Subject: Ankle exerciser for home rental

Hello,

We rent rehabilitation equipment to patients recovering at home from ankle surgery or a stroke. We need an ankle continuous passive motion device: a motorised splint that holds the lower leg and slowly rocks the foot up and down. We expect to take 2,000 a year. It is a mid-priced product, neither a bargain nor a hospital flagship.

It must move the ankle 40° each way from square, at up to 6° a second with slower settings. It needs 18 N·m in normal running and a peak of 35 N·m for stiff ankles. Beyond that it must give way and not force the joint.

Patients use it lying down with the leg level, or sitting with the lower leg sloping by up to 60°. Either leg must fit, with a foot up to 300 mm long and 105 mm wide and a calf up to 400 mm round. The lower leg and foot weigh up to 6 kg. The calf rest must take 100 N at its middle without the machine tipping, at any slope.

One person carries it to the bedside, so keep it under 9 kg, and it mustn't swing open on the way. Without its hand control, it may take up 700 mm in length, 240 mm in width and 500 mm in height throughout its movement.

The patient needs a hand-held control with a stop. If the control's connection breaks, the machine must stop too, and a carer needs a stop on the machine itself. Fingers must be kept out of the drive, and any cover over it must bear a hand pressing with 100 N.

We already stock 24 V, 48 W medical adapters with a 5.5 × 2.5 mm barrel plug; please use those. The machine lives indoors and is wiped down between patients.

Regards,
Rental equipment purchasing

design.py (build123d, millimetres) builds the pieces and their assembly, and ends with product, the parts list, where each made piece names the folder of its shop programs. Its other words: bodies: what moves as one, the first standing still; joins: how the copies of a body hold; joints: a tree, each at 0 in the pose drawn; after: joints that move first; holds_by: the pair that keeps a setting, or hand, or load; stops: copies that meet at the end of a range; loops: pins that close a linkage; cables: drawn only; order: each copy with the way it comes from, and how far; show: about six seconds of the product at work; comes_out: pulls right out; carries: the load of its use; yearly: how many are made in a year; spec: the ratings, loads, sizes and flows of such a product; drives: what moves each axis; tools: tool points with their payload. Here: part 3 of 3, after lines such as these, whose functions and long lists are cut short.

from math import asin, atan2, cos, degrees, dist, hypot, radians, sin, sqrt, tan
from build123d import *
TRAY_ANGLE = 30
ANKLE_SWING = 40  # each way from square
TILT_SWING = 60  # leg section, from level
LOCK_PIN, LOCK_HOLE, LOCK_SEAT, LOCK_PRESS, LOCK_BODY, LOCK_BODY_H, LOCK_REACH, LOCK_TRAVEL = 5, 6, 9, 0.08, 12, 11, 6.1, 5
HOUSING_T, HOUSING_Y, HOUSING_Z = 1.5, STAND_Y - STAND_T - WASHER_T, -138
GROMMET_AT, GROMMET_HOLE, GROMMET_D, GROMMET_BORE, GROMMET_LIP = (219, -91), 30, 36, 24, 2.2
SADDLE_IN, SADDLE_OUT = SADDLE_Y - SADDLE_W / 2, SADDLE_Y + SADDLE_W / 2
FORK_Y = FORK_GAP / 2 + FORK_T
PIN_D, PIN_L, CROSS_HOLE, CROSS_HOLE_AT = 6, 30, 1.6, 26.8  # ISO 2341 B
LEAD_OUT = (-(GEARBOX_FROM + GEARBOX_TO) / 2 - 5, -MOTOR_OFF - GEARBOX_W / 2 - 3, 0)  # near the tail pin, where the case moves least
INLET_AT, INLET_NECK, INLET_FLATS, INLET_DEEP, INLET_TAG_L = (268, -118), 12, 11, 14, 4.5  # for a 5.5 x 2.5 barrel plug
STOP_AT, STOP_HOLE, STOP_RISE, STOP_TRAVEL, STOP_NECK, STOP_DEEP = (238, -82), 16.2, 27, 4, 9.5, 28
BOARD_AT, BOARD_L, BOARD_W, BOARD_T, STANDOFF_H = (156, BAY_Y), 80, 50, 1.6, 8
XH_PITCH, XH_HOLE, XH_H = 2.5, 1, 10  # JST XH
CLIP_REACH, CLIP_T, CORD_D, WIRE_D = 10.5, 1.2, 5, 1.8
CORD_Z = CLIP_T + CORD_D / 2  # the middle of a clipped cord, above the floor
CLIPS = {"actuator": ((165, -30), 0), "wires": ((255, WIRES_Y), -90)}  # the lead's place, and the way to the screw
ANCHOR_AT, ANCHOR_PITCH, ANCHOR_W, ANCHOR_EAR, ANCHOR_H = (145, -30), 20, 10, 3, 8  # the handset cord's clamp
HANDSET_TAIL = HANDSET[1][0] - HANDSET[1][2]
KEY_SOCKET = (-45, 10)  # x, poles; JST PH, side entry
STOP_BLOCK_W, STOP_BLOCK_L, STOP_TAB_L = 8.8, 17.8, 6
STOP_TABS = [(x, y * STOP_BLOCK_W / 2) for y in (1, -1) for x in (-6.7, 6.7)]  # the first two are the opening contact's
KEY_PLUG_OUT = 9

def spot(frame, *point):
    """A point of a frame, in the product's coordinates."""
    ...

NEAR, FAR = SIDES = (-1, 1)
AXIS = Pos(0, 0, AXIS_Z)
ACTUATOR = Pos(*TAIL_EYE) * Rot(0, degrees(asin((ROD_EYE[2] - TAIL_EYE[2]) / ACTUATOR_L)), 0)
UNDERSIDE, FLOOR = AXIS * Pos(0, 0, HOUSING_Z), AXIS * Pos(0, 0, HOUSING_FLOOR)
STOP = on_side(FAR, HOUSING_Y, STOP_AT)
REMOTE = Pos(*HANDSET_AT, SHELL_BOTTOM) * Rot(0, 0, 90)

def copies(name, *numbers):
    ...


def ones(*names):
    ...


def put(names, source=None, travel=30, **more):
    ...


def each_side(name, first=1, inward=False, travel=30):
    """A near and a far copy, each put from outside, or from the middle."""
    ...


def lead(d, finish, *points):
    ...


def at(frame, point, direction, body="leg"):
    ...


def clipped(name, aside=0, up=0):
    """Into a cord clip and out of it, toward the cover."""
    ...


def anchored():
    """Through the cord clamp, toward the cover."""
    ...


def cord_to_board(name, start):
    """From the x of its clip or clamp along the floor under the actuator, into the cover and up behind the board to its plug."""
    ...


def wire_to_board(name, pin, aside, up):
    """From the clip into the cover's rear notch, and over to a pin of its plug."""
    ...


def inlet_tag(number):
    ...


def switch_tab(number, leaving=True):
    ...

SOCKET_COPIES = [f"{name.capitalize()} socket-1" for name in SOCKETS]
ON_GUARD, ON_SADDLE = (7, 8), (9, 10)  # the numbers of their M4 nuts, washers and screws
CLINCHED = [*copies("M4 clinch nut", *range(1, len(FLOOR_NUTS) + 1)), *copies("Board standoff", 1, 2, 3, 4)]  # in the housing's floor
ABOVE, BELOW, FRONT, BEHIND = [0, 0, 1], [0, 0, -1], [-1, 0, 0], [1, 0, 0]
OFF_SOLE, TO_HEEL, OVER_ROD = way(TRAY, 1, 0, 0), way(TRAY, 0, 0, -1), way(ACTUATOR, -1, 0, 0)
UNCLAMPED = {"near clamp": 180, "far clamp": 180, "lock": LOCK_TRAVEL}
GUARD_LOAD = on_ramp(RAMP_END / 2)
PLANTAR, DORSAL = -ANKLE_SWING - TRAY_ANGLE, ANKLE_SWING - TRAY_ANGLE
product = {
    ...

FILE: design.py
    # 24 V, 2 A from a class II medical mains adapter, so that no mains enters the frame: inlet, rocker switch, two leads to J1 and a 1.6 A fuse.
    # 5 V, 45 mA from the board's regulator: controller, current amplifier, keys, lamps, potentiometer, Hall sensors.
    # Actuator motor, held to 0.96 A near square and up to 1.14 A toward the ends of the swing: DRV8870 bridge with a shunt, through the actuator's end switches; seven cores to J3. Its screw locks itself, so there is no brake.
    # Potentiometer, in the same cable: it gives the ankle's angle to 0.3 degrees as soon as the power is on, so no count is stored and there is no homing run.
    # Two Hall sensors, in the same cable: they give the speed, and the controller halts if their count and the potentiometer part by 2 degrees, or if either is missing.
    # The bridge's 24 V feed runs through the stop button (NC, two leads to J2) and relay K1, whose second contact holds its own coil. K1 drops and stays off if the patient
    # presses the handset's stop key (NC) or that cord breaks, if the motor lead carries over 1.1 A (up to 1.32 A toward the ends of the swing, set straight by the potentiometer) either way, if the controller's beat ends, or at the stop button or a power cut.
    # Only a fresh press of the handset's top key picks it up again, and the controller starts once that key has been held for a second. The stop key starts nothing.
    # Handset: 5 V, ground, three keys, the stop loop and four lamps; ten cores to J4. The cord clamp takes a pull on it, and behind that the cord lies slack.
    "cables": [
        lead(WIRE_D, "red plastic", inlet_tag(0), at(AXIS, (INLET_AT[0], 48, -103), (0, 0, 1)), switch_tab(1, False)),
        lead(WIRE_D, "red plastic", switch_tab(0), at(AXIS, (278, 42, -108), (0.3, 0, -1)), at(AXIS, (275, 55, -129), (-0.6, 1, -0.4)), *wire_to_board("supply", -XH_PITCH / 2, 1, 1)),
        lead(WIRE_D, "black plastic", inlet_tag(1), at(AXIS, (272, 52, -126), (0.3, 0.3, -1)), *wire_to_board("supply", XH_PITCH / 2, -1, 1)),
        *[lead(WIRE_D, "red plastic", at(STOP, (*tab, -STOP_DEEP - STOP_TAB_L), (0, 0, -1)), at(AXIS, (260, 33 + 1.2 * k, -92), (1, 0, -0.5)), at(AXIS, (281 + 1.2 * k, 45, -124), (0, 0.8, -1)),
               *wire_to_board("stop", k * XH_PITCH, k, -1))
          for k, tab in zip((-1, 1), STOP_TABS)],
        lead(CORD_D, "grey rubber", at(ACTUATOR, LEAD_OUT, (0, -1, 0), "actuator"), at(AXIS, (234, -75, -119), (-1, 0, -0.55)), at(FLOOR, (188, -60, CORD_Z), (-1, 0.1, 0)),
             *clipped("actuator"), *cord_to_board("actuator", CLIPS["actuator"][0][0])),
        lead(CORD_D, "black rubber", at(REMOTE, (KEY_SOCKET[0] - KEY_PLUG_OUT, 0, BOARD_T + 2.8), (-1, 0, 0), "stand"), at(REMOTE, (-84, 0, 4.4), (-1, 0, 0), "stand"),
             at(REMOTE, (HANDSET_TAIL + 5, 0, 0), (-1, 0, 0), "stand"), at(REMOTE, (HANDSET_TAIL - 16, 0, 0), (-1, 0, 0), "stand"),
             ("stand", [415, -180, 3], [1, -0.3, 0]), ("stand", [455, -220, 3], [0, -1, 0]), ("stand", [410, -240, 3], [-1, 0.3, 0]), ("stand", [338, -150, 9], [-1, 1.2, 0.2]),
             at(AXIS, (280, -106, -110), (-1, 0.2, 1.1)), at(AXIS, (242, -103, -80), (-1, 0, 0)), at(AXIS, (GROMMET_AT[0], -HOUSING_Y, GROMMET_AT[1]), (0, 1, 0)),
             at(AXIS, (200, -63, -98), (-1, 0, -0.6)), at(AXIS, (160, -62, -124), (-1, 0.5, -0.7)), *anchored(), *cord_to_board("handset", ANCHOR_AT[0])),
    ],
    "order": [
        put("Stand-1"),
        put(copies("Stand foot", 1, 2, 3, 4), BELOW, 10),
        *each_side("Friction washer", inward=True),

        {"group": "drive housing", "steps": [
            put("Housing-1"),
            {"group": "tail", "steps": [put("Tail plate-1"), put(copies("Tail ear", 1, 2), FRONT, 35)]},
            put("@tail", BEHIND, 35),
            put(CLINCHED, BELOW, 20),
            put(copies("M4 clinch nut", *ON_SADDLE), path=[[0, 0, -10], [-30, 0, 0], [0, 0, 60]]),
            put(ones("Lock body", "Lock pin", "Lock tag"), [0, NEAR, 0]),
            put(copies("Housing foot", 1, 2), BELOW, 10),
            put("Cord grommet-1", [0, NEAR, 0]),
            put("Inlet-1", [0, FAR, 0]), put("Inlet nut-1", path=[[0, -25, 0], [0, 0, 100]]),
            put(ones("Switch body", "Rocker"), [0, FAR, 0]),
            put(ones("Stop body", "Stop head"), [0, FAR, 0], 40),
            *[put(copy, path=[[0, -40, 0], [0, 0, 60]]) for copy in ones("Stop nut", "Stop contacts")],
            put(ones("Actuator case", "Actuator rod"), path=[[-20, 0, 0], [0, 0, 160]]),
            put("Clevis pin-1", path=[[0, SADDLE_OUT + PIN_L - FORK_Y + 0.5, 0], [0, 0, 100]]), put("M6 washer-1", path=[[0, -8, 0], [0, 0, 100]]), put("R-clip-1", ABOVE, 100),
            {"group": "controller", "steps": [put("Control board-1"), *[put([copy, copy.replace("socket", "plug")], ABOVE, 15) for copy in SOCKET_COPIES]]},
            put("@controller", ABOVE, 160),
            put(copies("Board screw", 1, 2, 3, 4), ABOVE, 160),
            put([*copies("Cord clip", 1, 2), "Cord clamp-1", "Board cover-1"], ABOVE, 160), *[put(copies(name, *range(1, ON_GUARD[0])), ABOVE, 160) for name in ("M4 washer", "M4 screw")],
            put("Drive guard-1", OVER_ROD, 220), *[put(copies(name, *ON_GUARD), ABOVE, 160) for name in ("M4 washer", "M4 screw")], put("Shutter-1", OVER_ROD, 200),
            *[{"group": f"clamp {n}", "steps": [put(f"Pivot sleeve-{n}"), *[put(copy, [0, side, 0], 15) for copy in (f"Clamp plate-{n}", f"Friction washer-{n + 2}")]]}
              for n, side in enumerate(SIDES, 1)],
            *[put(f"@clamp {n}", [0, -side, 0]) for n, side in enumerate(SIDES, 1)]]},
        put("@drive housing", ABOVE, 200),
        # The trough isn't in yet, so plates and holes lie in plain view
        *each_side("Clamp stud", inward=True), *each_side("Wing washer"), *each_side("Wing nut"),
        {"group": "calf rest", "steps": [
            put("Trough-1"), *each_side("Trough standoff", inward=True), *each_side("Scale"), *each_side("Side cushion", inward=True),
            put("Calf pad-1", ABOVE, 110), put("Calf strap-1", in_place="threaded"), put("Ankle sling-1", in_place="threaded")]},
        put("@calf rest", ABOVE, 130),
        *[put(copies(name, *ON_SADDLE), ABOVE, 100) for name in ("M4 washer", "M4 screw")],
        put("M6 washer-3", path=[[0, -4, 0], [20, 0, 0], [0, -30, 0]]), put("M6 washer-4", [0, FAR, 0]),
        put("Trough screw-1", path=[[0, -12.5, 0], [20, 0, 0], [0, -30, 0]], aside={copy: [0, -LOCK_TRAVEL, 0] for copy in ones("Lock pin", "Lock tag")}),
        put("Trough screw-2", [0, FAR, 0]),
        {"group": "foot tray", "steps": [
            put("Tray-1"), put("Heel plate-1", TO_HEEL), put(copies("Heel lug", 1, 2), TO_HEEL), *each_side("Pivot bush"),
            put("Sole liner-1", OFF_SOLE, 120), *each_side("Side liner", inward=True), *each_side("Ankle pad", inward=True), put("Heel pad-1", OFF_SOLE, 120),
            *[put(copy, in_place="threaded") for copy in ones("Foot strap", "Heel strap", "Instep tongue", "Instep strap")]]},
        put("@foot tray", [-1, 0, 0.3], 250),
        *each_side("Pivot bolt", travel=40), *each_side("Pivot washer", inward=True), *each_side("Pivot screw", inward=True),
        put("Clevis pin-2", [0, NEAR, 0], 35), put("M6 washer-2", [0, FAR, 0], 10), put("R-clip-2", BELOW, 20),
        {"group": "handset", "steps": [
            put("Top shell-1"), put("Handset face-1", ABOVE, 10), put("Keypad-1", BELOW, 20),
            {"group": "keys", "steps": [put("Key board-1"), put(ones("Key socket", "Key plug"), ABOVE, 10)]},
            put("@keys", BELOW, 20), put("Cord sleeve-1", BELOW, 20), put("Bottom shell-1", BELOW, 20), put(copies("Shell screw", 1, 2, 3, 4), BELOW, 25)]},
        put("@handset", ABOVE, 60),
    ],
    "show": [
        {"move": {"tilt": 0, "ankle": PLANTAR}, "seconds": 1.6},
        {"move": {"tilt": 0, "ankle": DORSAL}, "seconds": 1.6},
        {"move": {"tilt": 0, "ankle": -TRAY_ANGLE, **UNCLAMPED}, "seconds": 0.8},
        {"move": {"tilt": TILT_SWING, "ankle": -TRAY_ANGLE}, "seconds": 1.2},
        {"move": {"tilt": TILT_SWING, "ankle": -50, **dict.fromkeys(UNCLAMPED, 0)}, "seconds": 0.8},
        {"move": {"tilt": TILT_SWING, "ankle": 0}, "seconds": 1.2},
    ],
    # Level, the housing's feet stand behind the load. Raised, only the stand's feet carry: the middle of the trough's floor swings at 217 and never passes the rear ones, at 230.
    # The calf strap comes up to 27 behind them; there the machine's weight, some 11 N m about them, holds 400 N.
    "carries": [{"on": ["Trough-1"], "newtons": 100}],
    "spec": {"grams": 8000, "volts": 24, "watts": 48,
             "work": [{"drive": "stroke", "by": "motor", "out": "ankle", "travel": 2 * ANKLE_SWING, "newtons": 18000, "rated": 380}],  # N mm at the ankle, N at the rod near square
             "loads": [{"joint": "ankle", "newton_metres": 35}, {"on": "Drive guard-1", "newtons": 100, "way": BELOW, "at": spot(AXIS, GUARD_LOAD[0], 0, GUARD_LOAD[1])}]},
}
